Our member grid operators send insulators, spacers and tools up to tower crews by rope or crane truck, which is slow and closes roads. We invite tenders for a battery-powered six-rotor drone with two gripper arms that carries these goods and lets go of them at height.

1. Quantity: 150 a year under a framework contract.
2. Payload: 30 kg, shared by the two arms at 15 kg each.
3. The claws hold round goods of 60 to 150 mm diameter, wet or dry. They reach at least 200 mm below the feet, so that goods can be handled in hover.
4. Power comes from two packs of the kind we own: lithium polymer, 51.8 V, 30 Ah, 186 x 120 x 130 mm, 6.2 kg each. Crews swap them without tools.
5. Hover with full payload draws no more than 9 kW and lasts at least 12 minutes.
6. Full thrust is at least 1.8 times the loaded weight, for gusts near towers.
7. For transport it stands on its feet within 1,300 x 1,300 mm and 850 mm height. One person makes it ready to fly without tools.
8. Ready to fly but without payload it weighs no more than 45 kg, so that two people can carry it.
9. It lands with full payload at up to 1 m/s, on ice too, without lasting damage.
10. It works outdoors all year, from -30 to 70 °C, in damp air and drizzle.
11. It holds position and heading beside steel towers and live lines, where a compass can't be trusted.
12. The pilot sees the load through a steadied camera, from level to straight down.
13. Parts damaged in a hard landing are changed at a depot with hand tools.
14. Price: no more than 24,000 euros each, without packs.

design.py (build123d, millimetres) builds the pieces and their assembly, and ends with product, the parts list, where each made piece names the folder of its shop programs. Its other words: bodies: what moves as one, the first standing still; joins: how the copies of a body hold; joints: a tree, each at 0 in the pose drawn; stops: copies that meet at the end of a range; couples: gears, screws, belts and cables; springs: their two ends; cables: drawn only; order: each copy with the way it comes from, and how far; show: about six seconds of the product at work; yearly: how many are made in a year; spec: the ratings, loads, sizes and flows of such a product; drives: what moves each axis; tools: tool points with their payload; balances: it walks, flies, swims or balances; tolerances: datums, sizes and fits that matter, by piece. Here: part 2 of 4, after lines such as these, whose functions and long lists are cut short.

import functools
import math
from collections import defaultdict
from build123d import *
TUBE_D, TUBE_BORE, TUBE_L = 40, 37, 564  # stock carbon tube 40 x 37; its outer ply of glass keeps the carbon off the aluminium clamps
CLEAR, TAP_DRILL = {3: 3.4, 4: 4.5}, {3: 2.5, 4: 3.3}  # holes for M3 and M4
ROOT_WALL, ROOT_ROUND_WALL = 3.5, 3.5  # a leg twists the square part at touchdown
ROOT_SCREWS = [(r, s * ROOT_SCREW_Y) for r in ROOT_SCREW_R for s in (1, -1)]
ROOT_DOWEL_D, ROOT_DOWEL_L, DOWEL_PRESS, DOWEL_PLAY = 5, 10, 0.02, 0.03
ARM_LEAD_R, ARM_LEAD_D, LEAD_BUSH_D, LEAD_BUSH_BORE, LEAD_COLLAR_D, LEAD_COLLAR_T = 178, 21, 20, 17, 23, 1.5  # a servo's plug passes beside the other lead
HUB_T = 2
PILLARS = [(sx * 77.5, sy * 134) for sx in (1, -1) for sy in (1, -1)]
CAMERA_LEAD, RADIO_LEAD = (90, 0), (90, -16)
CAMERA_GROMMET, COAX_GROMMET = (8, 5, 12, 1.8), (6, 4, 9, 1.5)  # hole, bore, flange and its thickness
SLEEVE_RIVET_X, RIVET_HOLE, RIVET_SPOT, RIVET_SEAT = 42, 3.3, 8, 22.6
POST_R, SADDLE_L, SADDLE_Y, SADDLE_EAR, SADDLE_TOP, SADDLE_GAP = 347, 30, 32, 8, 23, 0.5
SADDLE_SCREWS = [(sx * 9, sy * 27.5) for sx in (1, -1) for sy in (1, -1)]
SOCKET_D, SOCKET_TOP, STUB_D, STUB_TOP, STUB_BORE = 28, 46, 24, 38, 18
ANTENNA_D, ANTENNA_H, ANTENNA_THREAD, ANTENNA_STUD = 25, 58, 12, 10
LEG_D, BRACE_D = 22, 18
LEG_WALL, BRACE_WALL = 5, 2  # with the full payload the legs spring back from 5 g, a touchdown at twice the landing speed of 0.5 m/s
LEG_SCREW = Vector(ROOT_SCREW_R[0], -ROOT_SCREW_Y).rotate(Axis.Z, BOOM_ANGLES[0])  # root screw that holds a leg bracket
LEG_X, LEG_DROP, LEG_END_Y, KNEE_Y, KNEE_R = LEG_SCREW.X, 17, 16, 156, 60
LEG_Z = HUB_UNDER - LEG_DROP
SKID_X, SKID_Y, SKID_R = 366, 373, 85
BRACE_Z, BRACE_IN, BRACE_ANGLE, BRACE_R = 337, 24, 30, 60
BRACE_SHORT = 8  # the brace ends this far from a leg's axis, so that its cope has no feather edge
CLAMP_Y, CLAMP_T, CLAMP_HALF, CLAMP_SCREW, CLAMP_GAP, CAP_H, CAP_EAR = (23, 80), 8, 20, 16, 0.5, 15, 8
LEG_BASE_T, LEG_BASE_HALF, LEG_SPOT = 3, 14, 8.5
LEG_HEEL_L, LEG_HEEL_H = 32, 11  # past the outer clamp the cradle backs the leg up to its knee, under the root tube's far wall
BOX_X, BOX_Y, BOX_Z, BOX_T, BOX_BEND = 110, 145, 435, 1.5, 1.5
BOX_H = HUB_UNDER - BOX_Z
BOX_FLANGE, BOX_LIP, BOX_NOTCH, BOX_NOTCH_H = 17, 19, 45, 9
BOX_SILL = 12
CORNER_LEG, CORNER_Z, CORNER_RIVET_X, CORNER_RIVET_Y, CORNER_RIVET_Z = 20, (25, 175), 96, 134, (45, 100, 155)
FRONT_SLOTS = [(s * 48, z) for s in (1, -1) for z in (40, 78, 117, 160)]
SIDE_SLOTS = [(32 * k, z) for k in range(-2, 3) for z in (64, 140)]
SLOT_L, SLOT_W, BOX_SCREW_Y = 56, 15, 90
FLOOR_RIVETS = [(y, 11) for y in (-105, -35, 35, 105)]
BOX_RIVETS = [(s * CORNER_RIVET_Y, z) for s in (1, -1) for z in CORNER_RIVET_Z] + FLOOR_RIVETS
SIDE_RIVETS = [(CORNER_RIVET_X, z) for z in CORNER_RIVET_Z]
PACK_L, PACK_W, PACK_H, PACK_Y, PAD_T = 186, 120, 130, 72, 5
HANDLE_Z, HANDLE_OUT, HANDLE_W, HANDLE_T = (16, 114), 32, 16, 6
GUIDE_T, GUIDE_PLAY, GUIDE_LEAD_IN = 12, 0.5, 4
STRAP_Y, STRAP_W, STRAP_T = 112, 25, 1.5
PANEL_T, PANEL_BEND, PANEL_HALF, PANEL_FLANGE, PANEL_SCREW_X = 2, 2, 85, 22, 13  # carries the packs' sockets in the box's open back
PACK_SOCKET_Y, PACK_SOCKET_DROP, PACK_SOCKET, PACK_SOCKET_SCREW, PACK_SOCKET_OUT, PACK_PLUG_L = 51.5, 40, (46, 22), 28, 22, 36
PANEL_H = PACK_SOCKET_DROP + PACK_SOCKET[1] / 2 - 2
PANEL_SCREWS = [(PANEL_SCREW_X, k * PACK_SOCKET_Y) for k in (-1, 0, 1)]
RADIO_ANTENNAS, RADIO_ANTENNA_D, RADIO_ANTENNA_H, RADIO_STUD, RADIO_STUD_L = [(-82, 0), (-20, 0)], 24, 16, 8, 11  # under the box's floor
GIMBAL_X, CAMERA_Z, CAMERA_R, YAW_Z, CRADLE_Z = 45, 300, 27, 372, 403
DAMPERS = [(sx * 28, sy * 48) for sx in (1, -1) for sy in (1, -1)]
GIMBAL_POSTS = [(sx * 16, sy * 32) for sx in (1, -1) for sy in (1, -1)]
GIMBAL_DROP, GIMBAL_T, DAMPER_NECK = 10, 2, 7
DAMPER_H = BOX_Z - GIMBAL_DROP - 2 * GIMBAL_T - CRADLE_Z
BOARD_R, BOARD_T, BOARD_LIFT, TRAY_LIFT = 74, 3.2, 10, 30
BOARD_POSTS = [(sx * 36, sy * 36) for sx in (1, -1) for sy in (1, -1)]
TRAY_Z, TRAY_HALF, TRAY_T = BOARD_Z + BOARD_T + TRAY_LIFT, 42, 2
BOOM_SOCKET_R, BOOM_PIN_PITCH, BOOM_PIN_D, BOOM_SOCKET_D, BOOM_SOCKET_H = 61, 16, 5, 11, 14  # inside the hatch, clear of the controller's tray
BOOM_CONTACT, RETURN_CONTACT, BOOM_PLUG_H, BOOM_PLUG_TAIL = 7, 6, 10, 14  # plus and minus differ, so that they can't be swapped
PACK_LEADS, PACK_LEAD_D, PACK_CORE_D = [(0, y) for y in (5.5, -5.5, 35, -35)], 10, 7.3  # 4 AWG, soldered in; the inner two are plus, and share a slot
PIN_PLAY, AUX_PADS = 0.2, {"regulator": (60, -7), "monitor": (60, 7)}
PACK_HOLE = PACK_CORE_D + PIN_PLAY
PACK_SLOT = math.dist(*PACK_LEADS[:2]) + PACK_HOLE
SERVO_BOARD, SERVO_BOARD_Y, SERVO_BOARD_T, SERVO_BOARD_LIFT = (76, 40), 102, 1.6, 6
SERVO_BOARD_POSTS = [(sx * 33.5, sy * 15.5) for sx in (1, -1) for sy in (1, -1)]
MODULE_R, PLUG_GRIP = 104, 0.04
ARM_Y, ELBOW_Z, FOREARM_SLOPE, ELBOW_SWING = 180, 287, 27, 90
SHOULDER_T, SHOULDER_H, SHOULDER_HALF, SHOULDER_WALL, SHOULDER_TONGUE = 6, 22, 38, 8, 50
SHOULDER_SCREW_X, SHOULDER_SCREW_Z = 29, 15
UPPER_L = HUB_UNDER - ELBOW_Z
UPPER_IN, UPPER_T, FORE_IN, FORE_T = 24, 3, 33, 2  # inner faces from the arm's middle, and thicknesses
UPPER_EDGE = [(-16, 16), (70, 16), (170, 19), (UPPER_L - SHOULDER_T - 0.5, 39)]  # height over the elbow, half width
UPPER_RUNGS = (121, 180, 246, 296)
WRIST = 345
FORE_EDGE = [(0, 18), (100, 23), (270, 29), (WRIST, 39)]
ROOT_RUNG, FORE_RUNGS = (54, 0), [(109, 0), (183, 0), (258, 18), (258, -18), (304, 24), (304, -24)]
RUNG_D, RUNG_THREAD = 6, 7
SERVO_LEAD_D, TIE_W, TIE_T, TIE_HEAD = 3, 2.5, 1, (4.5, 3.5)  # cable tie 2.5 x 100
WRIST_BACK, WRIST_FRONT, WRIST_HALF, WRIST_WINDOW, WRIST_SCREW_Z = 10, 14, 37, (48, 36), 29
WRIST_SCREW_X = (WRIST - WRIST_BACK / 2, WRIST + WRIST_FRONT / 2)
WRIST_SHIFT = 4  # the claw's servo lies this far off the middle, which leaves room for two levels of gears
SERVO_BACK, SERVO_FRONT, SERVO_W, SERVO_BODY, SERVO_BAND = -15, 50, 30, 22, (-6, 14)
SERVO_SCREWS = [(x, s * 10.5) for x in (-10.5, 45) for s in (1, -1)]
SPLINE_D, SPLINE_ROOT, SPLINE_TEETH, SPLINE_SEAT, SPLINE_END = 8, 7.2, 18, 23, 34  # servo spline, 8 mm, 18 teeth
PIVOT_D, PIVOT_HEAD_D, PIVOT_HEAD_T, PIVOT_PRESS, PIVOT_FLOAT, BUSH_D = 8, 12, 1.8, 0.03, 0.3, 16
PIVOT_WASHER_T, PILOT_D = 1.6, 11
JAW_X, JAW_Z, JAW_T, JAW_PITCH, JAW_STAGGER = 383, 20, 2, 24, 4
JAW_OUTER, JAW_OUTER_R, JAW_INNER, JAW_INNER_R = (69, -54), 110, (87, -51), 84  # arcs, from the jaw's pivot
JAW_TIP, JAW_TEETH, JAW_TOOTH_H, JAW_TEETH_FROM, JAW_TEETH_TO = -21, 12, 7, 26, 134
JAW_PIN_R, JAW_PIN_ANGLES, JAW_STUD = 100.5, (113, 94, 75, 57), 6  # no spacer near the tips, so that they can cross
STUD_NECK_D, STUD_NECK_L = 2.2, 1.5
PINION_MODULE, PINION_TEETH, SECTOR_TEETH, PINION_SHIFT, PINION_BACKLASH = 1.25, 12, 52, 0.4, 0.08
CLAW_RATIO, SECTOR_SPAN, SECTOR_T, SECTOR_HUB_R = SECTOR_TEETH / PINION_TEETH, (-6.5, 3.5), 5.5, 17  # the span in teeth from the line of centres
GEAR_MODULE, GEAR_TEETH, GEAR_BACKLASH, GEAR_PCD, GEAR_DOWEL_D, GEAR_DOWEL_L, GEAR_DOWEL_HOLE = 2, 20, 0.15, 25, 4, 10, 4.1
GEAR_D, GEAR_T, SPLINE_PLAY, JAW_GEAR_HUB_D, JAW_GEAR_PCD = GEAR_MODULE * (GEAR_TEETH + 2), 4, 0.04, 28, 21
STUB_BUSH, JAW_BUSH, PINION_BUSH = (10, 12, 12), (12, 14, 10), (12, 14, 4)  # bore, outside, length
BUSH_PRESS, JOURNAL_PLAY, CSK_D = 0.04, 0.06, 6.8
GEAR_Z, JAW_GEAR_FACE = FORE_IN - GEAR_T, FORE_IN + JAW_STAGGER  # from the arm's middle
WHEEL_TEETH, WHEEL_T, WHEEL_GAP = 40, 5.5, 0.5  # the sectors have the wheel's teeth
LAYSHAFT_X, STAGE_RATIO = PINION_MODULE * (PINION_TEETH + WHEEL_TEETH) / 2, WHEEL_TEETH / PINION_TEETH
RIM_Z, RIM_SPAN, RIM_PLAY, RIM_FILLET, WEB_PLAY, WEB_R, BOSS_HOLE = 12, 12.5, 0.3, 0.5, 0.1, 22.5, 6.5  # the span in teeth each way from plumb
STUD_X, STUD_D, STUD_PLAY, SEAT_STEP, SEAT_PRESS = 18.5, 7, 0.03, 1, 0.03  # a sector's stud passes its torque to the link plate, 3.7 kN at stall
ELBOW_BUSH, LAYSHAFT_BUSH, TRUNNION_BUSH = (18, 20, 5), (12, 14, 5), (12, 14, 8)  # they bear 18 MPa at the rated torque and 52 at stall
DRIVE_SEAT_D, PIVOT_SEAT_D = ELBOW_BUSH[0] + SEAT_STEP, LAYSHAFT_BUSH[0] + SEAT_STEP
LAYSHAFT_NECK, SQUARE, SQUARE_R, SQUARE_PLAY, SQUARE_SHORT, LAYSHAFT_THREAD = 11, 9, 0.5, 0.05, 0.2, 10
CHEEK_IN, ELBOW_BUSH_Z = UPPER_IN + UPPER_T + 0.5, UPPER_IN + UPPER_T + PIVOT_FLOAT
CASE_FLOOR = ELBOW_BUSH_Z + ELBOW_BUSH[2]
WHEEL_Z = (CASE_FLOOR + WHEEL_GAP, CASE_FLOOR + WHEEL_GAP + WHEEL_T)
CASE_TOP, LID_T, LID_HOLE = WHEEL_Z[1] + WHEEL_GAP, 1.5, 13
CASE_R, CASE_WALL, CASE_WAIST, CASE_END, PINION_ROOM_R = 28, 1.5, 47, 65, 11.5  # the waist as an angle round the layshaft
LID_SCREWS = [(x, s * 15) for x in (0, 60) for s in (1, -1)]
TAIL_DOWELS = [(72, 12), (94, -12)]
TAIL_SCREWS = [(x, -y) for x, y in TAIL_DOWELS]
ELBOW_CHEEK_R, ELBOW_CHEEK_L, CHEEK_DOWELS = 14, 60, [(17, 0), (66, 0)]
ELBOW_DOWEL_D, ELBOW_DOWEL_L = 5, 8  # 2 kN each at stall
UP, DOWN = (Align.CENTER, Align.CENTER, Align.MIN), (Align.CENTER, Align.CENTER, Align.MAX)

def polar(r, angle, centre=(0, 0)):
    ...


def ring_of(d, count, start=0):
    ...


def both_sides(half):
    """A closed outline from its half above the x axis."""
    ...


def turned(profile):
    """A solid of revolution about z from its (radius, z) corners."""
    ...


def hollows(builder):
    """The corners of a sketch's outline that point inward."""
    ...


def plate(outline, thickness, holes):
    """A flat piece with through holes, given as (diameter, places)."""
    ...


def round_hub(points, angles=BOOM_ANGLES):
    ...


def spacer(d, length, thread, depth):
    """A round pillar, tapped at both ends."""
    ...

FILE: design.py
# ---- Antenna mounts ---------------------------------------------------------------------------
def saddle(boss_d, boss_top, screw_hole):
    half = [(SADDLE_Y, SADDLE_GAP), (SADDLE_Y, SADDLE_EAR), (21.5, SADDLE_EAR), (15.5, SADDLE_TOP)]
    with BuildPart() as part:
        with BuildSketch(Plane.YZ) as section:
            Polygon(*half, *[(-y, z) for y, z in reversed(half)], align=None)
            fillet(hollows(section), 4.2)
            Circle(TUBE_D / 2, mode=Mode.SUBTRACT)
        extrude(amount=SADDLE_L / 2, both=True)
        with Locations((0, 0, SADDLE_TOP)):
            Cylinder(boss_d / 2, boss_top - SADDLE_TOP, align=UP)
        with Locations(*SADDLE_SCREWS):
            Cylinder(screw_hole / 2, SADDLE_TOP, align=UP, mode=Mode.SUBTRACT)
    return part.part


def make_antenna_saddle():
    with BuildPart() as part:
        add(saddle(SOCKET_D, SOCKET_TOP, CLEAR[3]))
        Cylinder(ANTENNA_THREAD / 2, SOCKET_TOP, align=UP, mode=Mode.SUBTRACT)
    return part.part


def make_antenna_strap():
    with BuildPart() as part:
        add(saddle(STUB_D, STUB_TOP, 3))
        with Locations((0, 0, SADDLE_TOP)):
            Cylinder(STUB_BORE / 2, STUB_TOP, align=UP, mode=Mode.SUBTRACT)
    return part.part


def make_antenna():
    r = ANTENNA_D / 2
    return turned([(0, -ANTENNA_STUD), (ANTENNA_THREAD / 2, -ANTENNA_STUD), (ANTENNA_THREAD / 2, 0), (r + 0.5, 0), (r + 0.5, 6), (r, 7), (r - 0.5, ANTENNA_H - 1), (r - 1.5, ANTENNA_H), (0, ANTENNA_H)])


# ---- Landing gear -----------------------------------------------------------------------------
LOOP = [(LEG_X, LEG_END_Y, LEG_Z), (LEG_X, KNEE_Y, LEG_Z), (SKID_X, SKID_Y, LEG_D / 2)]
LOOP += [(-x, y, z) for x, y, z in reversed(LOOP)]
LOOP_RADII = [KNEE_R, SKID_R, SKID_R, KNEE_R]
LEG_WAY = (Vector(LOOP[2]) - Vector(LOOP[1])).normalized()
BRACE_END = Vector(LOOP[1]) + LEG_WAY * ((BRACE_Z - LEG_Z) / LEG_WAY.Z)
BRACE = [(*polar(-reach, BRACE_ANGLE, tuple(BRACE_END)), BRACE_Z) for reach in (BRACE_SHORT, BRACE_IN / math.sin(math.radians(BRACE_ANGLE)))]
BRACE += [(-x, y, z) for x, y, z in reversed(BRACE)]


def bent_tube(corners, radii, d, wall):
    corners = [Vector(p) for p in corners]
    with BuildPart() as tube:
        with BuildLine() as path:
            at = corners[0]
            for before, corner, after, r in zip(corners, corners[1:], corners[2:], radii):
                come, go = (corner - before).normalized(), (after - corner).normalized()
                reach = r * math.tan(math.radians(come.get_angle(go)) / 2)
                Line(at, corner - come * reach)
                at = corner + go * reach
                TangentArc(corner - come * reach, at, tangent=come)
            Line(at, corners[-1])
        with BuildSketch(Plane(corners[0], z_dir=corners[1] - corners[0])):
            Circle(d / 2)
            Circle(d / 2 - wall, mode=Mode.SUBTRACT)
        sweep(path=path.wire())
    return tube.part


def make_landing_loop():
    return bent_tube(LOOP, LOOP_RADII, LEG_D, LEG_WALL)


def make_loop_brace():
    with BuildPart() as brace:
        add(bent_tube(BRACE, [BRACE_R] * 2, BRACE_D, BRACE_WALL))
        for s in (1, -1):
            with Locations(Plane((s * BRACE_END.X, BRACE_END.Y, BRACE_Z), z_dir=(s * LEG_WAY.X, LEG_WAY.Y, LEG_WAY.Z))):
                Cylinder(LEG_D / 2, 3 * LEG_D, mode=Mode.SUBTRACT)  # coped to the legs
    return brace.part


def leg_bracket(outer_y, screw_y):
    """A cradle that takes the landing's moment to the root tube. Upside down: z = 0 lies on the hub's underside, y = 0 at the inner clamp."""
    with BuildPart() as bracket:
        with BuildSketch() as foot:
            Rectangle(2 * LEG_BASE_HALF, outer_y + LEG_HEEL_L, align=(Align.CENTER, Align.MIN))
            with Locations((0, 0), (0, outer_y)):
                Rectangle(2 * CLAMP_HALF, CLAMP_T)
            fillet(hollows(foot), 5.5)
        extrude(amount=LEG_DROP - CLAMP_GAP)
        with Locations((0, outer_y + CLAMP_T / 2, LEG_HEEL_H)):
            Box(2 * CLAMP_HALF, LEG_HEEL_L, LEG_DROP, align=(Align.CENTER, Align.MIN, Align.MIN), mode=Mode.SUBTRACT)
        with Locations((0, screw_y, LEG_BASE_T)):
            Cylinder(LEG_SPOT / 2, LEG_DROP, align=UP, mode=Mode.SUBTRACT)
        with Locations((0, 0, LEG_DROP)):
            Cylinder(LEG_D / 2, 3 * (outer_y + LEG_HEEL_L), rotation=(90, 0, 0), mode=Mode.SUBTRACT)
        for d, places in ((CLEAR[4], [(0, screw_y), (CLAMP_SCREW, 0), (-CLAMP_SCREW, 0)]), (4, [(CLAMP_SCREW, outer_y), (-CLAMP_SCREW, outer_y)])):
            with Locations(*places):
                Cylinder(d / 2, LEG_DROP, align=UP, mode=Mode.SUBTRACT)
    return bracket.part


def make_leg_bracket():
    return leg_bracket(CLAMP_Y[1] - CLAMP_Y[0], LEG_SCREW.Y - CLAMP_Y[0])


def make_leg_cap():
    """About the tube's axis, which runs along z."""
    with BuildPart() as cap:
        with BuildSketch():
            with Locations((0, CLAMP_GAP)):
                Rectangle(2 * CLAMP_HALF, CAP_H - CLAMP_GAP, align=(Align.CENTER, Align.MIN))
            Circle(LEG_D / 2, mode=Mode.SUBTRACT)
        extrude(amount=CLAMP_T / 2, both=True)
        with Locations((CLAMP_SCREW, 0), (-CLAMP_SCREW, 0)):
            Cylinder(CLEAR[4] / 2, 3 * CAP_H, rotation=(90, 0, 0), mode=Mode.SUBTRACT)
        with Locations((CLAMP_HALF, CAP_EAR, 0), (-CLAMP_HALF, CAP_EAR, 0)):
            Box(2 * (CLAMP_HALF - CLAMP_SCREW + 3.8), CAP_H, 2 * CLAMP_T, align=(Align.CENTER, Align.MIN, Align.CENTER), mode=Mode.SUBTRACT)
    return cap.part


# ---- Battery box and camera -------------------------------------------------------------------
STRAP_SLOTS = [(sx * (PACK_L + STRAP_T) / 2, sy * STRAP_Y) for sx in (1, -1) for sy in (1, -1)]
STRAP_SLOT = (3, STRAP_W + 2)
FLOOR_HOLES = [(CLEAR[3], [(GIMBAL_X + x, y) for x, y in GIMBAL_POSTS]), (7, PILLARS), (CAMERA_GROMMET[0], [CAMERA_LEAD]), (RADIO_STUD + 0.4, RADIO_ANTENNAS)]
TRAY_FRONT = BOX_X - BOX_T  # outer face of the flange and angles that carry the front plate
TRAY_END = TRAY_FRONT - BOX_T - BOX_BEND
FLOOR_FLANGE = BOX_Y - BOX_FLANGE - 3  # half its length
SILL_HALF = BOX_Y - BOX_T - BOX_BEND - 2  # the sill carries the packs right out to the walls' bends


def make_battery_tray():
    """z = 0 at its underside. The packs slide in at the back, over a sill that is bent down."""
    outer = BOX_BEND + BOX_T
    with BuildPart() as tray:
        with BuildSketch(Plane.YZ.offset(-BOX_X)):
            with Locations((0, BOX_H / 2)):
                RectangleRounded(2 * BOX_Y, BOX_H, outer)
                RectangleRounded(2 * (BOX_Y - BOX_T), BOX_H - 2 * BOX_T, BOX_BEND, mode=Mode.SUBTRACT)
            with Locations((0, BOX_H)):
                Rectangle(2 * (BOX_Y - BOX_LIP), 4 * BOX_T, mode=Mode.SUBTRACT)
        extrude(amount=BOX_X + TRAY_END)
        for plane, height, half in ((Plane((TRAY_END, 0, 0), (1, 0, 0), (0, -1, 0)), BOX_FLANGE, FLOOR_FLANGE),
                                    (Plane((-BOX_X, 0, BOX_T), (-1, 0, 0), (0, -1, 0)), BOX_SILL, SILL_HALF)):
            with BuildSketch(plane):
                with BuildLine():
                    CenterArc((0, outer), outer, -90, 90)
                    CenterArc((0, outer), BOX_BEND, -90, 90)
                    Polyline((outer, outer), (outer, height), (BOX_BEND, height), (BOX_BEND, outer))
                    Line((0, 0), (0, BOX_T))
                make_face()
            extrude(amount=half, both=True)
        with BuildSketch(Plane.XZ):
            with Locations(*SIDE_SLOTS):
                SlotOverall(SLOT_L, SLOT_W, rotation=90)
            with Locations(*SIDE_RIVETS):
                Circle(RIVET_HOLE / 2)
            with Locations((0, BOX_H)):
                RectangleRounded(2 * BOX_NOTCH, 2 * BOX_NOTCH_H, 3)  # for the shoulder brackets
        extrude(amount=BOX_Y, both=True, mode=Mode.SUBTRACT)
        with BuildSketch():
            with Locations(*STRAP_SLOTS):
                SlotOverall(STRAP_SLOT[1], STRAP_SLOT[0], rotation=90)
            for d, places in FLOOR_HOLES:
                with Locations(*places):
                    Circle(d / 2)
        extrude(amount=BOX_T, mode=Mode.SUBTRACT)
        with Locations(*[(x, y, BOX_H) for x, y in PILLARS]):
            Cylinder(CLEAR[4] / 2, BOX_T, align=DOWN, mode=Mode.SUBTRACT)
        with Locations(*[(TRAY_FRONT, y, z) for y, z in FLOOR_RIVETS]):
            Cylinder(RIVET_HOLE / 2, 2 * BOX_T, rotation=(0, 90, 0), mode=Mode.SUBTRACT)
    return tray.part


def make_box_front():
    with BuildSketch() as outline:
        RectangleRounded(2 * BOX_Y, BOX_H - 0.5, 2, align=(Align.CENTER, Align.MIN))
        with Locations(*FRONT_SLOTS):
            SlotOverall(SLOT_L, SLOT_W, mode=Mode.SUBTRACT)
        with Locations((BOX_SCREW_Y, BOX_H), (-BOX_SCREW_Y, BOX_H)):
            RectangleRounded(12, 12, 2, mode=Mode.SUBTRACT)  # clears the hub's screws
    return plate(outline.sketch, BOX_T, [(RIVET_HOLE, BOX_RIVETS)])


CORNER_HOLES = (BOX_Y - BOX_T - CORNER_RIVET_Y, TRAY_FRONT - CORNER_RIVET_X)  # from the angle's heel, along x and along y


def make_box_corner():
    """Stock angle along z, from its middle; the leg along x carries the front plate."""
    middle = sum(CORNER_Z) / 2
    with BuildPart() as corner:
        with BuildSketch():
            Rectangle(CORNER_LEG, BOX_T, align=Align.MIN)
            Rectangle(BOX_T, CORNER_LEG, align=Align.MIN)
        extrude(amount=CORNER_Z[1] - middle, both=True)
        for z in CORNER_RIVET_Z:
            with Locations(Plane((CORNER_HOLES[0], 0, z - middle), z_dir=(0, 1, 0)), Plane((0, CORNER_HOLES[1], z - middle), z_dir=(1, 0, 0))):
                Cylinder(RIVET_HOLE / 2, BOX_T, align=UP, mode=Mode.SUBTRACT)
    return corner.part


def make_socket_panel():
    """Upside down: z = 0 lies on the hub's underside, x = 0 in the box's open back."""
    with BuildPart() as panel:
        with BuildSketch(Plane.XZ) as section:
            Polygon((0, 0), (PANEL_FLANGE, 0), (PANEL_FLANGE, PANEL_T), (PANEL_T, PANEL_T), (PANEL_T, PANEL_H), (0, PANEL_H), align=None)
            fillet(section.vertices().sort_by_distance((PANEL_T, PANEL_T))[0], PANEL_BEND)
            fillet(section.vertices().sort_by_distance((0, 0))[0], PANEL_BEND + PANEL_T)
        extrude(amount=PANEL_HALF, both=True)
        with BuildSketch(Plane.YZ):
            with Locations((0, PACK_SOCKET_DROP)):
                add(panel_cuts())
        extrude(amount=PANEL_T, mode=Mode.SUBTRACT)
        with Locations(*PANEL_SCREWS):
            Cylinder(CLEAR[4] / 2, PANEL_T, align=UP, mode=Mode.SUBTRACT)
    return panel.part


def panel_cuts():
    """Two notches and their screws' holes, from the sockets' axes."""
    with BuildSketch() as cuts:
        with Locations((PACK_SOCKET_Y, 0), (-PACK_SOCKET_Y, 0)):
            RectangleRounded(PACK_SOCKET[0] + 0.8, PACK_SOCKET[1] + 0.8, 1)
            with Locations((PACK_SOCKET_SCREW, 0), (-PACK_SOCKET_SCREW, 0)):
                Circle(CLEAR[3] / 2)
    return cuts.sketch


def make_pack_guide():
    """Firm foam on the box's floor: two bays that set the packs apart and stop them short of the rivets."""
    back, front, half, stop = 10 - BOX_X, TRAY_END - 0.5, PACK_W / 2 + GUIDE_PLAY, PACK_L / 2 + GUIDE_PLAY
    with BuildSketch() as outline:
        with Locations((back, 0)):
            Rectangle(front - back, 2 * (BOX_Y - BOX_T - BOX_BEND), align=(Align.MIN, Align.CENTER))
        with Locations((0, PACK_Y), (0, -PACK_Y)):
            Polygon(*both_sides([(back, half + GUIDE_LEAD_IN), (back + 2 * GUIDE_LEAD_IN, half), (stop, half)]), align=None, mode=Mode.SUBTRACT)
        with Locations((stop, STRAP_Y), (stop, -STRAP_Y)):
            Rectangle(2 * STRAP_SLOT[0], STRAP_SLOT[1], mode=Mode.SUBTRACT)
        with Locations(*[(front, y) for y, _ in FLOOR_RIVETS]):
            Circle(4, mode=Mode.SUBTRACT)
    return plate(outline.sketch, GUIDE_T, [(16, RADIO_ANTENNAS), (CAMERA_GROMMET[2] + 2, [CAMERA_LEAD])])


def make_radio_antenna():
    """z = 0 on the face that lies against the box's floor, which is its ground plane."""
    r = RADIO_ANTENNA_D / 2
    return turned([(0, -RADIO_STUD_L), (RADIO_STUD / 2 - 0.6, -RADIO_STUD_L), (RADIO_STUD / 2, 0.6 - RADIO_STUD_L), (RADIO_STUD / 2, 0), (r, 0),
                   (r - 1, RADIO_ANTENNA_H - 3), (r - 4, RADIO_ANTENNA_H), (0, RADIO_ANTENNA_H)])


def make_pack_pad():
    with BuildSketch() as outline:
        RectangleRounded(PACK_L - 6, PACK_W - 30, 6)
    return plate(outline.sketch, PAD_T, [])


def make_battery():
    """Slides in from the back; protection board and thermistor lie inside, the handle and leads on its rear face."""
    low, high = HANDLE_Z
    with BuildPart() as pack:
        Box(PACK_L, PACK_W, PACK_H, align=UP)
        fillet(pack.edges(), 5)
        with BuildSketch(Plane.XZ), Locations((-PACK_L / 2, (low + high) / 2)):
            RectangleRounded(2 * HANDLE_OUT, high - low, 2 * HANDLE_T)
            RectangleRounded(2 * (HANDLE_OUT - HANDLE_T), high - low - 2 * HANDLE_T, HANDLE_T, mode=Mode.SUBTRACT)
        extrude(amount=HANDLE_W / 2, both=True)
    return pack.part


def make_strap():
    low = -BOX_T - PAD_T
    with BuildPart() as strap:
        with BuildSketch(Plane.XZ):
            inner = [(PACK_L / 2, low), (PACK_L / 2, PACK_H), (-PACK_L / 2, PACK_H), (-PACK_L / 2, low)]
            Polygon(*inner, align=None)
            offset(amount=STRAP_T)
            Polygon(*inner, align=None, mode=Mode.SUBTRACT)
        extrude(amount=STRAP_W / 2, both=True)
    return strap.part


def damper_outline():
    with BuildSketch() as outline:
        RectangleRounded(2 * DAMPERS[0][0] + 16, 2 * DAMPERS[0][1] + 16, 8)
        with Locations((DAMPERS[0][0] + 26, 0), (-DAMPERS[0][0] - 26, 0)):
            Circle(36, mode=Mode.SUBTRACT)
    return outline.sketch


def make_damper_plate():
    return plate(damper_outline(), GIMBAL_T, [(DAMPER_NECK, DAMPERS), (CLEAR[3], GIMBAL_POSTS)])


def make_damper():
    neck, top = DAMPER_NECK / 2, DAMPER_H + GIMBAL_T
    return turned([(1.5, -GIMBAL_T - 1.5), (neck + 1, -GIMBAL_T - 1.5), (neck + 1.5, -GIMBAL_T), (neck, -GIMBAL_T), (neck, 0), (5.5, 0), (7.5, 0.3 * DAMPER_H), (7.5, 0.7 * DAMPER_H),
                   (5.5, DAMPER_H), (neck, DAMPER_H), (neck, top), (neck + 1.5, top), (neck + 1, top + 1.5), (1.5, top + 1.5)])


def make_gimbal_base():
    """From the camera's centre, like the yoke and the camera."""
    cradle, yaw = CRADLE_Z - CAMERA_Z, YAW_Z - CAMERA_Z
    with BuildPart() as base:
        with Locations((0, 0, cradle)):
            add(plate(damper_outline(), GIMBAL_T, [(DAMPER_NECK, DAMPERS)]))
            Box(34, 52, 12, align=UP)  # controller
        add(turned([(4.05, yaw), (14, yaw), (14, cradle - 12), (20, cradle - 8), (20, cradle), (0, cradle), (0, yaw + 10), (4.05, yaw + 10)]))
    return base.part


def make_gimbal_yoke():
    yaw, back, side = YAW_Z - CAMERA_Z, -48, CAMERA_R + 0.5
    with BuildPart() as yoke:
        add(turned([(0, yaw - 12), (13, yaw - 12), (14, yaw - 11), (14, yaw - 0.1), (4, yaw - 0.1), (4, yaw + 9.9), (0, yaw + 9.9)]))
        with BuildSketch(Plane.XZ):
            Polygon((-6, yaw - 4), (-16, yaw - 4), (back - 4, yaw - 28), (back - 4, 0), (back + 4, 0), (back + 4, yaw - 33), (-14, yaw - 12), (-6, yaw - 12), align=None)
        extrude(amount=7, both=True)
        with Locations((back + 1, 0, 4)):
            Cylinder(14, 20, rotation=(0, 90, 0))
        with BuildSketch():
            Polygon(*both_sides([(back + 8, 0), (back + 8, 18), (-24, side + 9), (0, side + 9), (0, side + 2), (-21, side + 2), (back + 14, 16), (back + 14, 0)]), align=None)
        extrude(amount=6, both=True)
        for s in (1, -1):
            add(turned([(4.05, side), (13, side), (13, side + 14), (11, side + 16), (0, side + 16), (0, side + 6), (4.05, side + 6)]), rotation=(s * 90, 0, 0))
        Cylinder(4.05, 2 * side + 12, rotation=(90, 0, 0), mode=Mode.SUBTRACT)
    return yoke.part


def make_camera():
    with BuildPart() as camera:
        Sphere(CAMERA_R)
        Cylinder(12, 2 * CAMERA_R + 0.8, rotation=(90, 0, 0))
        Cylinder(4, 2 * CAMERA_R + 12, rotation=(90, 0, 0))
        add(turned([(0, 10), (17, 10), (17, 29), (16, 30), (13, 30), (12, 28), (0, 28.5)]), rotation=(0, 90, 0))
    return camera.part


# ---- Electronics -------------------------------------------------------------------
def power_board_outline():
    return ring_of(2 * BOARD_R / math.cos(math.radians(30)), 6)


def boom_pins():
    return round_hub([(BOOM_SOCKET_R, s * BOOM_PIN_PITCH / 2) for s in (1, -1)])


def make_power_board():
    with BuildSketch() as outline:
        Polygon(*power_board_outline(), align=None)
        SlotOverall(PACK_SLOT, PACK_HOLE, rotation=90, mode=Mode.SUBTRACT)
    return plate(outline.sketch, BOARD_T, [(3.2, BOARD_POSTS), (BOOM_PIN_D + PIN_PLAY, boom_pins()), (PACK_HOLE, PACK_LEADS[2:])])


def make_servo_board():
    with BuildSketch() as outline:
        Rectangle(*SERVO_BOARD)
    return plate(outline.sketch, SERVO_BOARD_T, [(3.2, SERVO_BOARD_POSTS)])


def keyed(width, height):
    """A plug's section: two corners are cut off, so that it fits one way only."""
    w, h, cut = width / 2, height / 2, 0.3 * height
    with BuildSketch() as section:
        Polygon((-w, -h), (w - cut, -h), (w, cut - h), (w, h - cut), (w - cut, h), (-w, h), align=None)
    return section.sketch


def bullet_socket(contact):
    """A sleeved socket that stands on the board."""
    r, pin, floor = BOOM_SOCKET_D / 2, BOOM_PIN_D / 2, 2
    return turned([(0, -BOARD_T - 1.5), (pin, -BOARD_T - 1.5), (pin, 0), (r, 0), (r, BOOM_SOCKET_H), (contact / 2 + 0.5, BOOM_SOCKET_H), (contact / 2, BOOM_SOCKET_H - 0.5),
                   (contact / 2, floor), (0, floor)])

def bullet_plug(contact):
    """From its socket's mouth; the lead leaves along x. It passes the motor mount's slot and the fold."""
    r, pin, length = BOOM_SOCKET_D / 2, (contact + PLUG_GRIP) / 2, BOOM_SOCKET_H - 3
    with BuildPart() as plug:
        add(turned([(0, -length), (pin - 0.8, -length), (pin, 0.8 - length), (pin, 0), (r, 0), (r, BOOM_PLUG_H - 1), (r - 1, BOOM_PLUG_H), (0, BOOM_PLUG_H)]))
        with Locations(Plane((0, 0, BOOM_PLUG_H / 2), z_dir=(1, 0, 0))):
            Cylinder(3.5, BOOM_PLUG_TAIL, align=UP)
    return plug.part


def make_boom_socket():
    return bullet_socket(BOOM_CONTACT)


def make_boom_plug():
    return bullet_plug(BOOM_CONTACT)


def make_boom_return_socket():
    return bullet_socket(RETURN_CONTACT)


def make_boom_return_plug():
    return bullet_plug(RETURN_CONTACT)


PACK_SOCKET_BACK, PACK_PLUG_DEPTH, PACK_POLE = 14, 16, 11
PACK_SOCKET_SCREWS = [(s * PACK_SOCKET_SCREW, 0) for s in (1, -1)]


def make_pack_socket():
    """From the panel's inner face, which its flange lies against."""
    width, height = PACK_SOCKET
    with BuildPart() as socket:
        for wide, low, high in ((width, -PACK_SOCKET_BACK, PACK_SOCKET_OUT), (2 * PACK_SOCKET_SCREW + 10, -6, 0)):
            with BuildSketch(Plane.XY.offset(low)):
                RectangleRounded(wide, height, 2)
            extrude(amount=high - low)
        with BuildSketch(Plane.XY.offset(PACK_SOCKET_OUT)):
            add(keyed(width - 4, height - 4))
        extrude(amount=-PACK_PLUG_DEPTH, mode=Mode.SUBTRACT)
        with Locations(*PACK_SOCKET_SCREWS):
            Cylinder(1.5, 6, align=DOWN, mode=Mode.SUBTRACT)  # M3
    return socket.part


def make_pack_plug():
    width, height = PACK_SOCKET
    with BuildPart() as plug:
        for size, length in (((width - 4, height - 4 + PLUG_GRIP), 0.5 - PACK_PLUG_DEPTH), (PACK_SOCKET, PACK_PLUG_L)):
            with BuildSketch():
                add(keyed(*size))
            extrude(amount=length)
        with Locations(*[(s * width / 2, 0, PACK_PLUG_L - 5 * k) for s in (1, -1) for k in range(1, 5)]):
            Cylinder(1, height, rotation=(90, 0, 0), mode=Mode.SUBTRACT)  # grip
    return plug.part


def make_controller_tray():
    with BuildSketch() as outline:
        RectangleRounded(2 * TRAY_HALF, 2 * TRAY_HALF, 6)
    return plate(outline.sketch, TRAY_T, [(CLEAR[3], BOARD_POSTS)])


CONTROLLER, CONTROLLER_PAD_T, MONITOR = (78, 44, 20), 3, (36, 16, 10)
RADIO, RECEIVER, REGULATOR = (36, 64, 16), (36, 56, 14), (74, 36, 18)


def make_controller_pad():
    with BuildSketch() as outline:
        RectangleRounded(CONTROLLER[0] - 4, CONTROLLER[1] - 4, 4)
        RectangleRounded(CONTROLLER[0] - 28, CONTROLLER[1] - 24, 4, mode=Mode.SUBTRACT)
    return plate(outline.sketch, CONTROLLER_PAD_T, [])


def module(size, fins=0):
    """A cased electronic unit, with cooling grooves along its top."""
    with BuildPart() as case:
        Box(*size, align=UP)
        fillet(case.edges().filter_by(Axis.Z), 3)
        chamfer(case.faces().sort_by(Axis.Z)[-1].edges(), 1)
        if fins:
            with Locations((0, 0, size[2])), GridLocations(1, (size[1] - 8) / fins, 1, fins):
                Box(size[0], 2, 6, mode=Mode.SUBTRACT)
    return case.part


def make_flight_controller():
    with BuildPart() as case:
        add(module(CONTROLLER))
        with Locations((0, 0, CONTROLLER[2])):
            add(module((38, 38, 10)))  # inertial sensors
    return case.part


def make_power_monitor():
    return module(MONITOR)


def make_radio():
    return module(RADIO, 9)


def make_receiver():
    return module(RECEIVER)


def make_regulator():
    return module(REGULATOR, 6)


# ---- Gripper arm ------------------------------------------------------------------------------
def make_shoulder_bracket():
    """Upside down: z = 0 lies on the hub's underside, and the tongue points to the hub's centre, along -y."""
    with BuildPart() as bracket:
        with Locations((0, UPPER_IN)):
            Box(2 * SHOULDER_HALF, UPPER_IN + SHOULDER_TONGUE, SHOULDER_T, align=(Align.CENTER, Align.MAX, Align.MIN))
        chamfer(bracket.edges().filter_by(Axis.Z).group_by(Axis.Y)[0], 6)
        with GridLocations(1, 2 * UPPER_IN - SHOULDER_WALL, 1, 2):
            Box(2 * SHOULDER_HALF, SHOULDER_WALL, SHOULDER_H, align=UP)
        with Locations(*[(y, r - ARM_Y) for r, y in ROOT_SCREWS]):
            Cylinder(CLEAR[4] / 2, SHOULDER_T, align=UP, mode=Mode.SUBTRACT)
        with Locations((0, ARM_LEAD_R - ARM_Y)):
            Cylinder(LEAD_BUSH_D / 2, SHOULDER_T, align=UP, mode=Mode.SUBTRACT)
            Cylinder(LEAD_COLLAR_D / 2 + 0.5, LEAD_COLLAR_T + 0.2, align=UP, mode=Mode.SUBTRACT)
        with Locations((SHOULDER_SCREW_X, 0, SHOULDER_SCREW_Z), (-SHOULDER_SCREW_X, 0, SHOULDER_SCREW_Z)):
            Cylinder(2, 2 * UPPER_IN, rotation=(90, 0, 0), mode=Mode.SUBTRACT)  # M4
    return bracket.part


def make_lead_bush():
    """Lines the servo leads' way into the hub; its collar is shut in between bracket and bottom plate. Placed like the bracket."""
    r, bore, collar, inner, outer = LEAD_BUSH_D / 2 + 0.05, LEAD_BUSH_BORE / 2, LEAD_COLLAR_D / 2, -HUB_T - ROOT_WALL - 0.5, SHOULDER_T + 0.5
    under, over = 0.2, LEAD_COLLAR_T + 0.2
    return turned([(bore + 0.5, inner), (r - 0.3, inner), (r, inner + 0.5), (r, under), (collar, under), (collar, over), (r, over), (r, outer - 0.5), (r - 0.3, outer),
                   (bore + 0.5, outer), (bore, outer - 0.5), (bore, inner + 0.5)])


def link_outline(edge, nose_r=0):
    """A tapered plate along x, from its half widths; round about the origin if nose_r is given."""
    with BuildSketch() as outline:
        Polygon(*both_sides(edge), align=None)
        inner = [x for x, _ in edge[1:-1]]
        fillet(outline.vertices().filter_by(lambda v: round(v.X) in inner), 150)
        fillet(outline.vertices().group_by(Axis.X)[-1], 1.5)
        if nose_r:
            Circle(nose_r)
        else:
            fillet(outline.vertices().group_by(Axis.X)[0], 5)
    return outline.sketch


SHOULDER_SCREWS = [(UPPER_L - SHOULDER_SCREW_Z, s * SHOULDER_SCREW_X) for s in (1, -1)]
FORE_SCREWS = FORE_RUNGS + [(WRIST_SCREW_X[0], s * WRIST_SCREW_Z) for s in (1, -1)]
JAW_GEAR_SCREWS = ring_of(JAW_GEAR_PCD, 4, 45)
GEAR_SCREWS, GEAR_DOWELS = ring_of(GEAR_PCD, 2, 0), ring_of(GEAR_PCD, 2, 90)
CHEEK_SCREWS = [(WRIST_SCREW_X[1] - JAW_X, s * WRIST_SCREW_Z) for s in (1, -1)] + [(y, x - JAW_Z) for x, y in SERVO_SCREWS]
JAW_PINS = [polar(JAW_PIN_R, a, JAW_OUTER) for a in JAW_PIN_ANGLES]
CENTRE = [(0, 0)]


FOOT_SCREWS, UPPER_SCREWS = SERVO_SCREWS[:2], SERVO_SCREWS[2:] + [(x, 0) for x in UPPER_RUNGS]


def countersink():
    """For an M3 screw, from the face that its head is sunk into."""
    with BuildPart() as cone:
        Cone(CSK_D / 2, CLEAR[3] / 2, (CSK_D - CLEAR[3]) / 2, align=UP)
    return cone.part


def sunk_at(places, z):
    """On a plate's underside if z is 0, else on its face at z."""
    return [Plane((x, y, z), z_dir=(0, 0, -1 if z else 1)) for x, y in places]


def upper_plate(seat, outside):
    """The forearm sweeps over the servo's lower screws, which are sunk into the face at z = outside."""
    with BuildPart() as part:
        add(plate(link_outline(UPPER_EDGE), UPPER_T, [(seat, CENTRE), (STUD_D, [(STUD_X, 0)]), (CLEAR[3], FOOT_SCREWS + UPPER_SCREWS), (CLEAR[4], SHOULDER_SCREWS)]))
        with Locations(*sunk_at(FOOT_SCREWS, outside)):
            add(countersink(), mode=Mode.SUBTRACT)
    return part.part


def make_upper_drive_plate():
    return upper_plate(DRIVE_SEAT_D, UPPER_T)


def make_upper_pivot_plate():
    return upper_plate(PIVOT_SEAT_D, 0)


def make_forearm_drive_plate():
    """The gear case is its root."""
    (_, nose), (x, half), start = *FORE_EDGE[:2], CASE_END + 0.3
    edge = [(start, nose + (half - nose) * start / x), *FORE_EDGE[1:]]
    return plate(link_outline(edge), FORE_T, [(ELBOW_DOWEL_D + DOWEL_PLAY, TAIL_DOWELS), (CLEAR[3], FORE_SCREWS + TAIL_SCREWS)])


def make_forearm_pivot_plate():
    return plate(link_outline(FORE_EDGE, FORE_EDGE[0][1]), FORE_T, [(PIVOT_D + 1, CENTRE), (ELBOW_DOWEL_D + DOWEL_PLAY, CHEEK_DOWELS), (CLEAR[3], FORE_SCREWS + [ROOT_RUNG])])


def make_upper_standoff():
    return spacer(RUNG_D, 2 * UPPER_IN, 3, RUNG_THREAD)


def make_forearm_standoff():
    return spacer(RUNG_D, 2 * FORE_IN, 3, RUNG_THREAD)


def make_root_standoff():
    return spacer(RUNG_D, 2 * CHEEK_IN, 3, RUNG_THREAD)


WRIST_HOLES = [(v * WRIST_SCREW_Z, middle + s * half, x - WRIST, s) for x, half, middle in zip(WRIST_SCREW_X, (FORE_IN, UPPER_IN), (0, WRIST_SHIFT)) for s in (1, -1) for v in (1, -1)]


def make_wrist_block():
    """z along the forearm, from the end of its plates; y across the arm."""
    with BuildPart() as block:
        Box(2 * WRIST_HALF, 2 * FORE_IN, WRIST_BACK, align=DOWN)
        with Locations((0, WRIST_SHIFT)):
            Box(2 * WRIST_HALF, 2 * UPPER_IN, WRIST_FRONT, align=UP)
        with BuildSketch(), Locations((0, WRIST_SHIFT)):
            RectangleRounded(*WRIST_WINDOW, 6)
        extrude(amount=WRIST_FRONT, both=True, mode=Mode.SUBTRACT)
        with Locations(*[Plane((x, y, z), z_dir=(0, -s, 0)) for x, y, z, s in WRIST_HOLES]):
            add(turned([(0, 0), (1.5, 0), (1.5, RUNG_THREAD), (1.25, RUNG_THREAD), (1.25, RUNG_THREAD + 3), (0, RUNG_THREAD + 3.7)]), mode=Mode.SUBTRACT)  # M3
    return block.part


def cheek(holes, outside):
    """From the point between the jaws' pivots; the screws are sunk into the face at z = outside."""
    with BuildSketch() as outline:
        Polygon(*both_sides([(WRIST - JAW_X + 0.3, 39), (-8, 37), (17, 37)]), align=None)
        fillet(outline.vertices().group_by(Axis.X)[-1], 6)
    with BuildPart() as part:
        add(plate(outline.sketch, UPPER_T, [*holes, (CLEAR[3], CHEEK_SCREWS)]))
        with Locations(*sunk_at(CHEEK_SCREWS, outside)):
            add(countersink(), mode=Mode.SUBTRACT)
    return part.part


CHEEK_PIN_D, CHEEK_PIN_END = STUB_BUSH[0] - JOURNAL_PLAY, FORE_IN + JAW_T + PIVOT_FLOAT - UPPER_IN + WRIST_SHIFT


def make_drive_cheek():
    """The upper jaw's pivot is one piece with it, as the gears push it aside with 2 kN at stall."""
    r = CHEEK_PIN_D / 2
    with BuildPart() as part:
        add(cheek([(PINION_BUSH[1], [(0, -JAW_Z)]), (4, [(0, JAW_Z)])], UPPER_T))
        with Locations((0, JAW_Z)):
            add(turned([(2, UPPER_T), (r, UPPER_T), (r, CHEEK_PIN_END - 0.4), (r - 0.4, CHEEK_PIN_END), (2, CHEEK_PIN_END)]))  # M4
    return part.part


def make_pivot_cheek():
    return cheek([(PIVOT_D, [(0, JAW_Z), (0, -JAW_Z)])], 0)


def jaw_outline(rooted):
    """A toothed half ring from its pivot; the middle plates stop short of the servo."""
    step = (JAW_TEETH_TO - JAW_TEETH_FROM) / JAW_TEETH
    at_tip = lambda centre, r: polar(r, math.degrees(math.asin((JAW_TIP - centre[1]) / r)), centre)
    teeth = [at_tip(JAW_INNER, JAW_INNER_R)]
    for k in range(JAW_TEETH if rooted else JAW_TEETH - 1):
        a = JAW_TEETH_FROM + k * step
        teeth += [polar(JAW_INNER_R - h, a + f * step, JAW_INNER) for f, h in ((0.1, 0), (0.45, JAW_TOOTH_H), (0.55, JAW_TOOTH_H), (0.9, 0))]
    back = math.degrees(math.atan2(-JAW_OUTER[1], -JAW_OUTER[0])) if rooted else JAW_PIN_ANGLES[0] + 4
    root_r = JAW_OUTER_R - math.hypot(*JAW_OUTER)
    with BuildSketch() as outline:
        with BuildLine():
            Polyline(at_tip(JAW_OUTER, JAW_OUTER_R), *teeth)
            ThreePointArc(at_tip(JAW_OUTER, JAW_OUTER_R), polar(JAW_OUTER_R, 70, JAW_OUTER), polar(JAW_OUTER_R, back, JAW_OUTER))
            if rooted:
                ThreePointArc(polar(root_r, back), polar(root_r, 250), polar(root_r, -5))
            Line(teeth[-1], polar(root_r, -5) if rooted else polar(JAW_OUTER_R, back, JAW_OUTER))
        make_face()
    return outline.sketch


def make_jaw_drive_plate():
    return plate(jaw_outline(True), JAW_T, [(JAW_BUSH[1], CENTRE), (CLEAR[3], JAW_PINS + JAW_GEAR_SCREWS)])


def make_jaw_gear_plate():
    return plate(jaw_outline(True), JAW_T, [(STUB_BUSH[1], CENTRE), (CLEAR[3], JAW_PINS + GEAR_SCREWS), (GEAR_DOWEL_HOLE, GEAR_DOWELS)])


def make_jaw_pivot_plate():
    return plate(jaw_outline(True), JAW_T, [(PILOT_D, CENTRE), (CLEAR[3], JAW_PINS)])


def make_jaw_middle_plate():
    return plate(jaw_outline(False), JAW_T, [(CLEAR[3], JAW_PINS)])


def make_jaw_spacer():
    """Tapped at its foot; the stud on top passes the next plate."""
    r, neck, length = RUNG_D / 2, STUD_NECK_D / 2, JAW_PITCH - JAW_T
    return turned([(1.5, 0), (r - 0.3, 0), (r, 0.3), (r, length - 0.3), (r - 0.3, length), (neck, length), (neck, length + STUD_NECK_L), (1.5, length + STUD_NECK_L),
                   (1.5, length + JAW_STUD - 0.4), (neck, length + JAW_STUD), (0, length + JAW_STUD), (0, RUNG_THREAD + 3.75), (1.25, RUNG_THREAD + 3), (1.25, RUNG_THREAD), (1.5, RUNG_THREAD)])


def spline_points(play=0.0):
    return [polar(d / 2 + play, 360 * (k + f) / SPLINE_TEETH) for k in range(SPLINE_TEETH) for f, d in ((0, SPLINE_D), (0.5, SPLINE_ROOT))]


def tip_radius(module, teeth, shift):
    return module * (teeth / 2 + 1 + shift)


def gear_outline(module, teeth, backlash, shift=0):
    """Involute teeth of 20 degrees; the first stands on the x axis."""
    pitch, tip = module * teeth / 2, tip_radius(module, teeth, shift)
    base, root = pitch * math.cos(math.radians(20)), tip - 2.25 * module
    thick = module * (math.pi / 2 + 2 * shift * math.tan(math.radians(20))) - backlash
    involute = lambda r: math.tan(a := math.acos(min(base / r, 1))) - a
    half = lambda r: math.degrees(thick / (2 * pitch) + involute(pitch) - involute(r))
    with BuildSketch() as outline:
        with BuildLine():
            for k in range(teeth):
                a = 360 * k / teeth
                for s in (-1, 1):
                    ThreePointArc(*[polar(r, a + s * half(r)) for r in (base, 0.55 * base + 0.45 * tip, tip)])
                    Line(polar(root, a + s * half(root)), polar(base, a + s * half(base)))
                Line(polar(tip, a - half(tip)), polar(tip, a + half(tip)))
                Line(polar(root, a + half(root)), polar(root, a + 360 / teeth - half(root)))
        make_face()
    return outline.sketch


PINION_D, PINION_END = JAW_BUSH[0] - JOURNAL_PLAY, JAW_GEAR_FACE + JAW_T + PIVOT_FLOAT + WRIST_SHIFT
PINION_Z = (UPPER_IN + UPPER_T + PIVOT_FLOAT, GEAR_Z + WRIST_SHIFT)  # its teeth, from the servo's middle


def pinion_blank(journal_d, tip=None):
    r = journal_d / 2
    rim = [(r, PINION_Z[0]), (tip, PINION_Z[0]), (tip, PINION_Z[1]), (r, PINION_Z[1])] if tip else []
    return [(r - 0.4, SPLINE_SEAT), (r, SPLINE_SEAT + 0.4), *rim, (r, PINION_END - 0.4), (r - 0.4, PINION_END)]


def make_drive_gear():
    """The pinion on the claw servo's spline; it runs in the cheek and carries the lower jaw."""
    with BuildPart() as pinion:
        add(turned([(0, SPLINE_SEAT), *pinion_blank(PINION_D), (0, PINION_END)]))
        with BuildSketch(Plane.XY.offset(PINION_Z[0])):
            add(pinion_outline())
        extrude(amount=PINION_Z[1] - PINION_Z[0])
        with BuildSketch():
            Polygon(*spline_points(SPLINE_PLAY), align=None)
        extrude(amount=PINION_END, mode=Mode.SUBTRACT)
    return pinion.part


def seen_from(places, turn):
    """Places of the upper jaw, in a gear that is fitted turned."""
    return round_hub(places, [-turn])


SECTOR_TURN, FOLLOWER_TURN, PINION_TURN = -90, 180 / GEAR_TEETH, 180 / PINION_TEETH  # so that all teeth mesh when the tips meet


def sector(rim):
    """A hub and the wedge of rim that the jaw's travel needs."""
    ends = [polar(2 * JAW_Z, 360 * k / SECTOR_TEETH) for k in SECTOR_SPAN]
    with BuildSketch() as outline:
        Polygon((0, 0), ends[0], (4 * JAW_Z, 0), ends[1], align=None)
        add(rim, mode=Mode.INTERSECT)
        Circle(SECTOR_HUB_R)
        fillet([v for v in outline.vertices() if abs(Vector(v).length - SECTOR_HUB_R) < 0.01 and v.X > 0 and abs(v.Y) > 1], 6)
    return plate(outline.sketch, SECTOR_T, [(STUB_BUSH[1], CENTRE), (3, seen_from(GEAR_SCREWS, SECTOR_TURN)), (GEAR_DOWEL_D - DOWEL_PRESS, seen_from(GEAR_DOWELS, SECTOR_TURN))])


def make_jaw_sector():
    return sector(gear_outline(PINION_MODULE, SECTOR_TEETH, PINION_BACKLASH, -PINION_SHIFT))


def make_follower_gear():
    return plate(gear_outline(GEAR_MODULE, GEAR_TEETH, GEAR_BACKLASH), GEAR_T,
                 [(STUB_BUSH[1], CENTRE), (CLEAR[3], seen_from(GEAR_SCREWS, FOLLOWER_TURN)), (GEAR_DOWEL_HOLE, seen_from(GEAR_DOWELS, FOLLOWER_TURN))])


JAW_GEAR_Z = (GEAR_Z + PIVOT_FLOAT, FORE_IN - PIVOT_FLOAT)  # its teeth run between the sector and the upper jaw's plate


def make_jaw_gear():
    """z from the arm's middle; the lower jaw's plate is screwed to its hub."""
    with BuildPart() as gear:
        with BuildSketch(Plane.XY.offset(JAW_GEAR_Z[0])):
            add(gear_outline(GEAR_MODULE, GEAR_TEETH, GEAR_BACKLASH))
        extrude(amount=JAW_GEAR_Z[1] - JAW_GEAR_Z[0])
        with Locations((0, 0, JAW_GEAR_Z[1])):
            Cylinder(JAW_GEAR_HUB_D / 2, JAW_GEAR_FACE - JAW_GEAR_Z[1], align=UP)
        fillet(gear.edges().filter_by(lambda e: abs(e.length - math.pi * JAW_GEAR_HUB_D) < 0.01).sort_by(Axis.Z)[0], 0.5)
        with BuildSketch():
            Circle(JAW_BUSH[1] / 2)
            with Locations(*JAW_GEAR_SCREWS):
                Circle(1.5)  # M3
        extrude(amount=JAW_GEAR_FACE, mode=Mode.SUBTRACT)
    return gear.part


LAYSHAFT_AT, WHEEL_TIP = (LAYSHAFT_X, 0), tip_radius(PINION_MODULE, WHEEL_TEETH, -PINION_SHIFT)
WEB_Z, STUD_END = SERVO_BODY + WEB_PLAY, UPPER_IN + UPPER_T - 0.2
JOURNAL_END, SPIGOT_END = FORE_IN - 0.5, FORE_IN + FORE_T + PIVOT_FLOAT


def pinion_outline():
    return gear_outline(PINION_MODULE, PINION_TEETH, PINION_BACKLASH, PINION_SHIFT)


@functools.cache
def wheel_outline():
    return gear_outline(PINION_MODULE, WHEEL_TEETH, PINION_BACKLASH, -PINION_SHIFT)


def elbow_sector(rim, seat_d, trunnion, bore):
    """A toothed rim round the servo's foot, on a web that lies between servo and link plate; trunnion and stud stand in the plate. x up the link."""
    half, end, outer = SERVO_W / 2 + RIM_PLAY, 180 - 360 * RIM_SPAN / WHEEL_TEETH, UPPER_IN + UPPER_T
    with BuildSketch() as arc:
        Polygon(*both_sides([(0, 0), polar(2 * WHEEL_TIP, end), (-2 * WHEEL_TIP, 2 * WHEEL_TIP)]), align=None)
        add(rim, mode=Mode.INTERSECT)
    with BuildSketch() as web:
        Rectangle(2 * WEB_R + 1, 2 * half)
        Circle(WEB_R, mode=Mode.INTERSECT)
        add(arc.sketch)
        fillet([v for v in hollows(web) if v.X > 0 and Vector(v).length < WEB_R], 3.5)
    with BuildPart() as part:
        with BuildSketch(Plane.XY.offset(RIM_Z)):
            add(arc.sketch)
            with Locations((SERVO_BACK - RIM_PLAY, 0)):
                RectangleRounded(SERVO_FRONT, 2 * half, 3 + RIM_PLAY, align=(Align.MIN, Align.CENTER), mode=Mode.SUBTRACT)
        extrude(amount=WEB_Z - RIM_Z)
        with BuildSketch(Plane.XY.offset(WEB_Z)):
            add(web.sketch)
            with Locations(*FOOT_SCREWS):
                Circle(BOSS_HOLE / 2, mode=Mode.SUBTRACT)  # the servo's bosses pass
        extrude(amount=UPPER_IN - WEB_Z)
        walls = [f for f in part.faces() if abs(f.center().Z - (RIM_Z + WEB_Z) / 2) < 0.1 and abs(f.center().Y) < half + 0.01]
        fillet([f.edges().sort_by(Axis.Z)[-1] for f in walls], RIM_FILLET)
        seat, stud = (seat_d + SEAT_PRESS) / 2, (STUD_D - STUD_PLAY) / 2
        add(turned([(0, UPPER_IN), (seat, UPPER_IN), (seat, outer), *trunnion, (0, trunnion[-1][1])]))
        with Locations((STUD_X, 0)):
            add(turned([(0, UPPER_IN), (stud, UPPER_IN), (stud, STUD_END - 0.4), (stud - 0.4, STUD_END), (0, STUD_END)]))
        Cylinder(bore / 2, SPIGOT_END, align=UP, mode=Mode.SUBTRACT)
    return part.part


def drive_sector(rim, stock=0.0):
    """Its trunnion is hollow: the servo's pinion runs inside it, the gear case on it."""
    r = (ELBOW_BUSH[0] - JOURNAL_PLAY) / 2 + stock
    return elbow_sector(rim, DRIVE_SEAT_D, [(r, UPPER_IN + UPPER_T), (r, CASE_FLOOR - 0.5), (r - 0.5, CASE_FLOOR)], TRUNNION_BUSH[1])


def pivot_sector(rim, stock=0.0):
    """Its trunnion ends in a spigot, tapped M4, that passes the forearm's plate."""
    r, spigot = PINION_D / 2 + stock, PIVOT_D / 2
    return elbow_sector(rim, PIVOT_SEAT_D, [(r, UPPER_IN + UPPER_T), (r, JOURNAL_END - 0.5), (r - 0.5, JOURNAL_END), (spigot, JOURNAL_END), (spigot, SPIGOT_END - 0.4), (spigot - 0.4, SPIGOT_END)], 4)


def make_drive_sector():
    return drive_sector(wheel_outline())


def make_pivot_sector():
    return pivot_sector(wheel_outline())


def make_elbow_pinion():
    """On the elbow servo's spline."""
    r, mouth = PINION_D / 2, SPLINE_D / 2 + 0.5
    with BuildPart() as pinion:
        add(turned([(0, SPLINE_SEAT + mouth), (mouth, SPLINE_SEAT), (r - 0.4, SPLINE_SEAT), (r, SPLINE_SEAT + 0.4), (r, WHEEL_Z[0]), (0, WHEEL_Z[0])]))
        with BuildSketch(Plane.XY.offset(WHEEL_Z[0])):
            add(pinion_outline())
        extrude(amount=WHEEL_T)
        with BuildSketch():
            Polygon(*spline_points(SPLINE_PLAY), align=None)
        extrude(amount=WHEEL_Z[1], mode=Mode.SUBTRACT)
    return pinion.part


def make_elbow_wheel():
    """Clamped on the layshaft's square."""
    with BuildSketch() as outline:
        add(wheel_outline())
        RectangleRounded(SQUARE + SQUARE_PLAY, SQUARE + SQUARE_PLAY, SQUARE_R, mode=Mode.SUBTRACT)
    return plate(outline.sketch, WHEEL_T, [])


LAYSHAFT_Z, LAYSHAFT_TEETH = (-JOURNAL_END, WHEEL_Z[1] - SQUARE_SHORT), (LAYSHAFT_NECK, UPPER_IN + UPPER_T)


def make_layshaft():
    """Two pinions in one piece, with a smooth neck between them where the claw's lead passes."""
    r, (low, high), (inner, outer) = PINION_D / 2, LAYSHAFT_Z, LAYSHAFT_TEETH
    core = TAP_DRILL[4] / 2
    with BuildPart() as shaft:
        add(turned([(0, low), (r - 0.5, low), (r, low + 0.5), (r, high - 0.5), (r - 0.5, high), (0, high)]))
        for z in (inner, -outer):
            with BuildSketch(Plane.XY.offset(z)):
                add(pinion_outline())
            extrude(amount=outer - inner)
        with BuildSketch(Plane.XY.offset(WHEEL_Z[0])):
            Circle(SQUARE)
            Rectangle(SQUARE, SQUARE, mode=Mode.SUBTRACT)
        extrude(amount=WHEEL_T, mode=Mode.SUBTRACT)
        floor = high - LAYSHAFT_THREAD
        add(turned([(0, high), (2, high), (2, floor), (core, floor), (core, floor - 3), (0, floor - 3 - 0.6 * core)]), mode=Mode.SUBTRACT)  # M4
    return shaft.part


def make_lead_tie():
    """Drawn tight aslant round a standoff on the z axis and a lead that crosses it along x; the tail is cut off."""
    low, high = -RUNG_D / 2, RUNG_D / 2 + SERVO_LEAD_D
    wide, narrow = ((d * math.sqrt(2) + TIE_W) / 2 for d in (RUNG_D, SERVO_LEAD_D))
    aslant = Plane.XY.rotated((0, 45, 0))
    with BuildSketch() as eye:
        Polygon((-wide, low), (wide, low), (wide, TIE_T), (narrow, high), (-narrow, high), (-wide, TIE_T), align=None)
        fillet(eye.vertices(), TIE_W)
    with BuildPart() as tie:
        with BuildSketch(aslant):
            offset(eye.sketch, amount=TIE_T)
            add(eye.sketch, mode=Mode.SUBTRACT)
        extrude(amount=TIE_W / 2, both=True)
        with BuildSketch(aslant):
            with Locations((0, high)):
                Rectangle(*TIE_HEAD, align=(Align.CENTER, Align.MIN))
        extrude(amount=TIE_HEAD[0] / 2, both=True)
    return tie.part


def case_outline(end):
    """The forearm plate's nose and taper, swollen round the wheel; cut off at x = end."""
    (_, nose), (length, half) = FORE_EDGE[:2]
    tangent = 90 + math.degrees(math.asin((CASE_R - nose) / LAYSHAFT_X))
    with BuildSketch() as outline:
        with BuildLine():
            CenterArc((0, 0), nose, tangent, 360 - 2 * tangent)
            for s in (1, -1):
                Line(polar(nose, s * tangent), polar(CASE_R, s * tangent, LAYSHAFT_AT))
                CenterArc(LAYSHAFT_AT, CASE_R, s * CASE_WAIST, s * (tangent - CASE_WAIST))
            Polyline(polar(CASE_R, CASE_WAIST, LAYSHAFT_AT), (length, half), (length, -half), polar(CASE_R, -CASE_WAIST, LAYSHAFT_AT))
        make_face()
        fillet(hollows(outline), 8)
        if end < length:
            Rectangle(2 * end, 4 * CASE_R, mode=Mode.INTERSECT)
        fillet(outline.vertices().group_by(Axis.X)[-1], 3)
    return outline.sketch


def make_gear_case():
    """Carries the forearm's drive side on the trunnion, and the layshaft; the plate is dowelled on its tail."""
    with BuildSketch() as room:
        Circle(PINION_ROOM_R + 2)
        with Locations(LAYSHAFT_AT):
            Circle(CASE_R - CASE_WALL + 2)
        offset(amount=-2)  # leaves R2 at the waist
    levels = [(case_outline(FORE_EDGE[1][0]), FORE_IN), (case_outline(CASE_END), CASE_TOP)]
    with BuildPart() as case:
        for outline, top in levels:
            with BuildSketch(Plane.XY.offset(CHEEK_IN)):
                add(outline)
            extrude(amount=top - CHEEK_IN)
        with BuildSketch(Plane.XY.offset(CASE_FLOOR)):
            add(room.sketch)
        extrude(amount=CASE_TOP, mode=Mode.SUBTRACT)
        with BuildSketch():
            for d, places in ((ELBOW_BUSH[1], CENTRE), (LAYSHAFT_BUSH[1], [LAYSHAFT_AT]), (CLEAR[3], [ROOT_RUNG]), (ELBOW_DOWEL_D - DOWEL_PRESS, TAIL_DOWELS), (3, LID_SCREWS + TAIL_SCREWS)):  # M3
                with Locations(*places):
                    Circle(d / 2)
        extrude(amount=CASE_TOP, mode=Mode.SUBTRACT)
        with Locations(*sunk_at([ROOT_RUNG], CASE_FLOOR)):
            add(countersink(), mode=Mode.SUBTRACT)
    return case.part


def make_gear_lid():
    """The washers of pinion and wheel turn in its two holes."""
    return plate(case_outline(CASE_END), LID_T, [(LID_HOLE, CENTRE + [LAYSHAFT_AT]), (CLEAR[3], LID_SCREWS)])


def make_elbow_cheek():
    """Inside the forearm's other plate: the seats of the second trunnion and of the layshaft."""
    with BuildSketch() as outline, Locations((ELBOW_CHEEK_L / 2, 0)):
        SlotCenterToCenter(ELBOW_CHEEK_L, 2 * ELBOW_CHEEK_R)
    return plate(outline.sketch, FORE_IN - CHEEK_IN, [(LAYSHAFT_BUSH[1], CENTRE + [LAYSHAFT_AT]), (ELBOW_DOWEL_D - DOWEL_PRESS, CHEEK_DOWELS), (CLEAR[3], [ROOT_RUNG])])
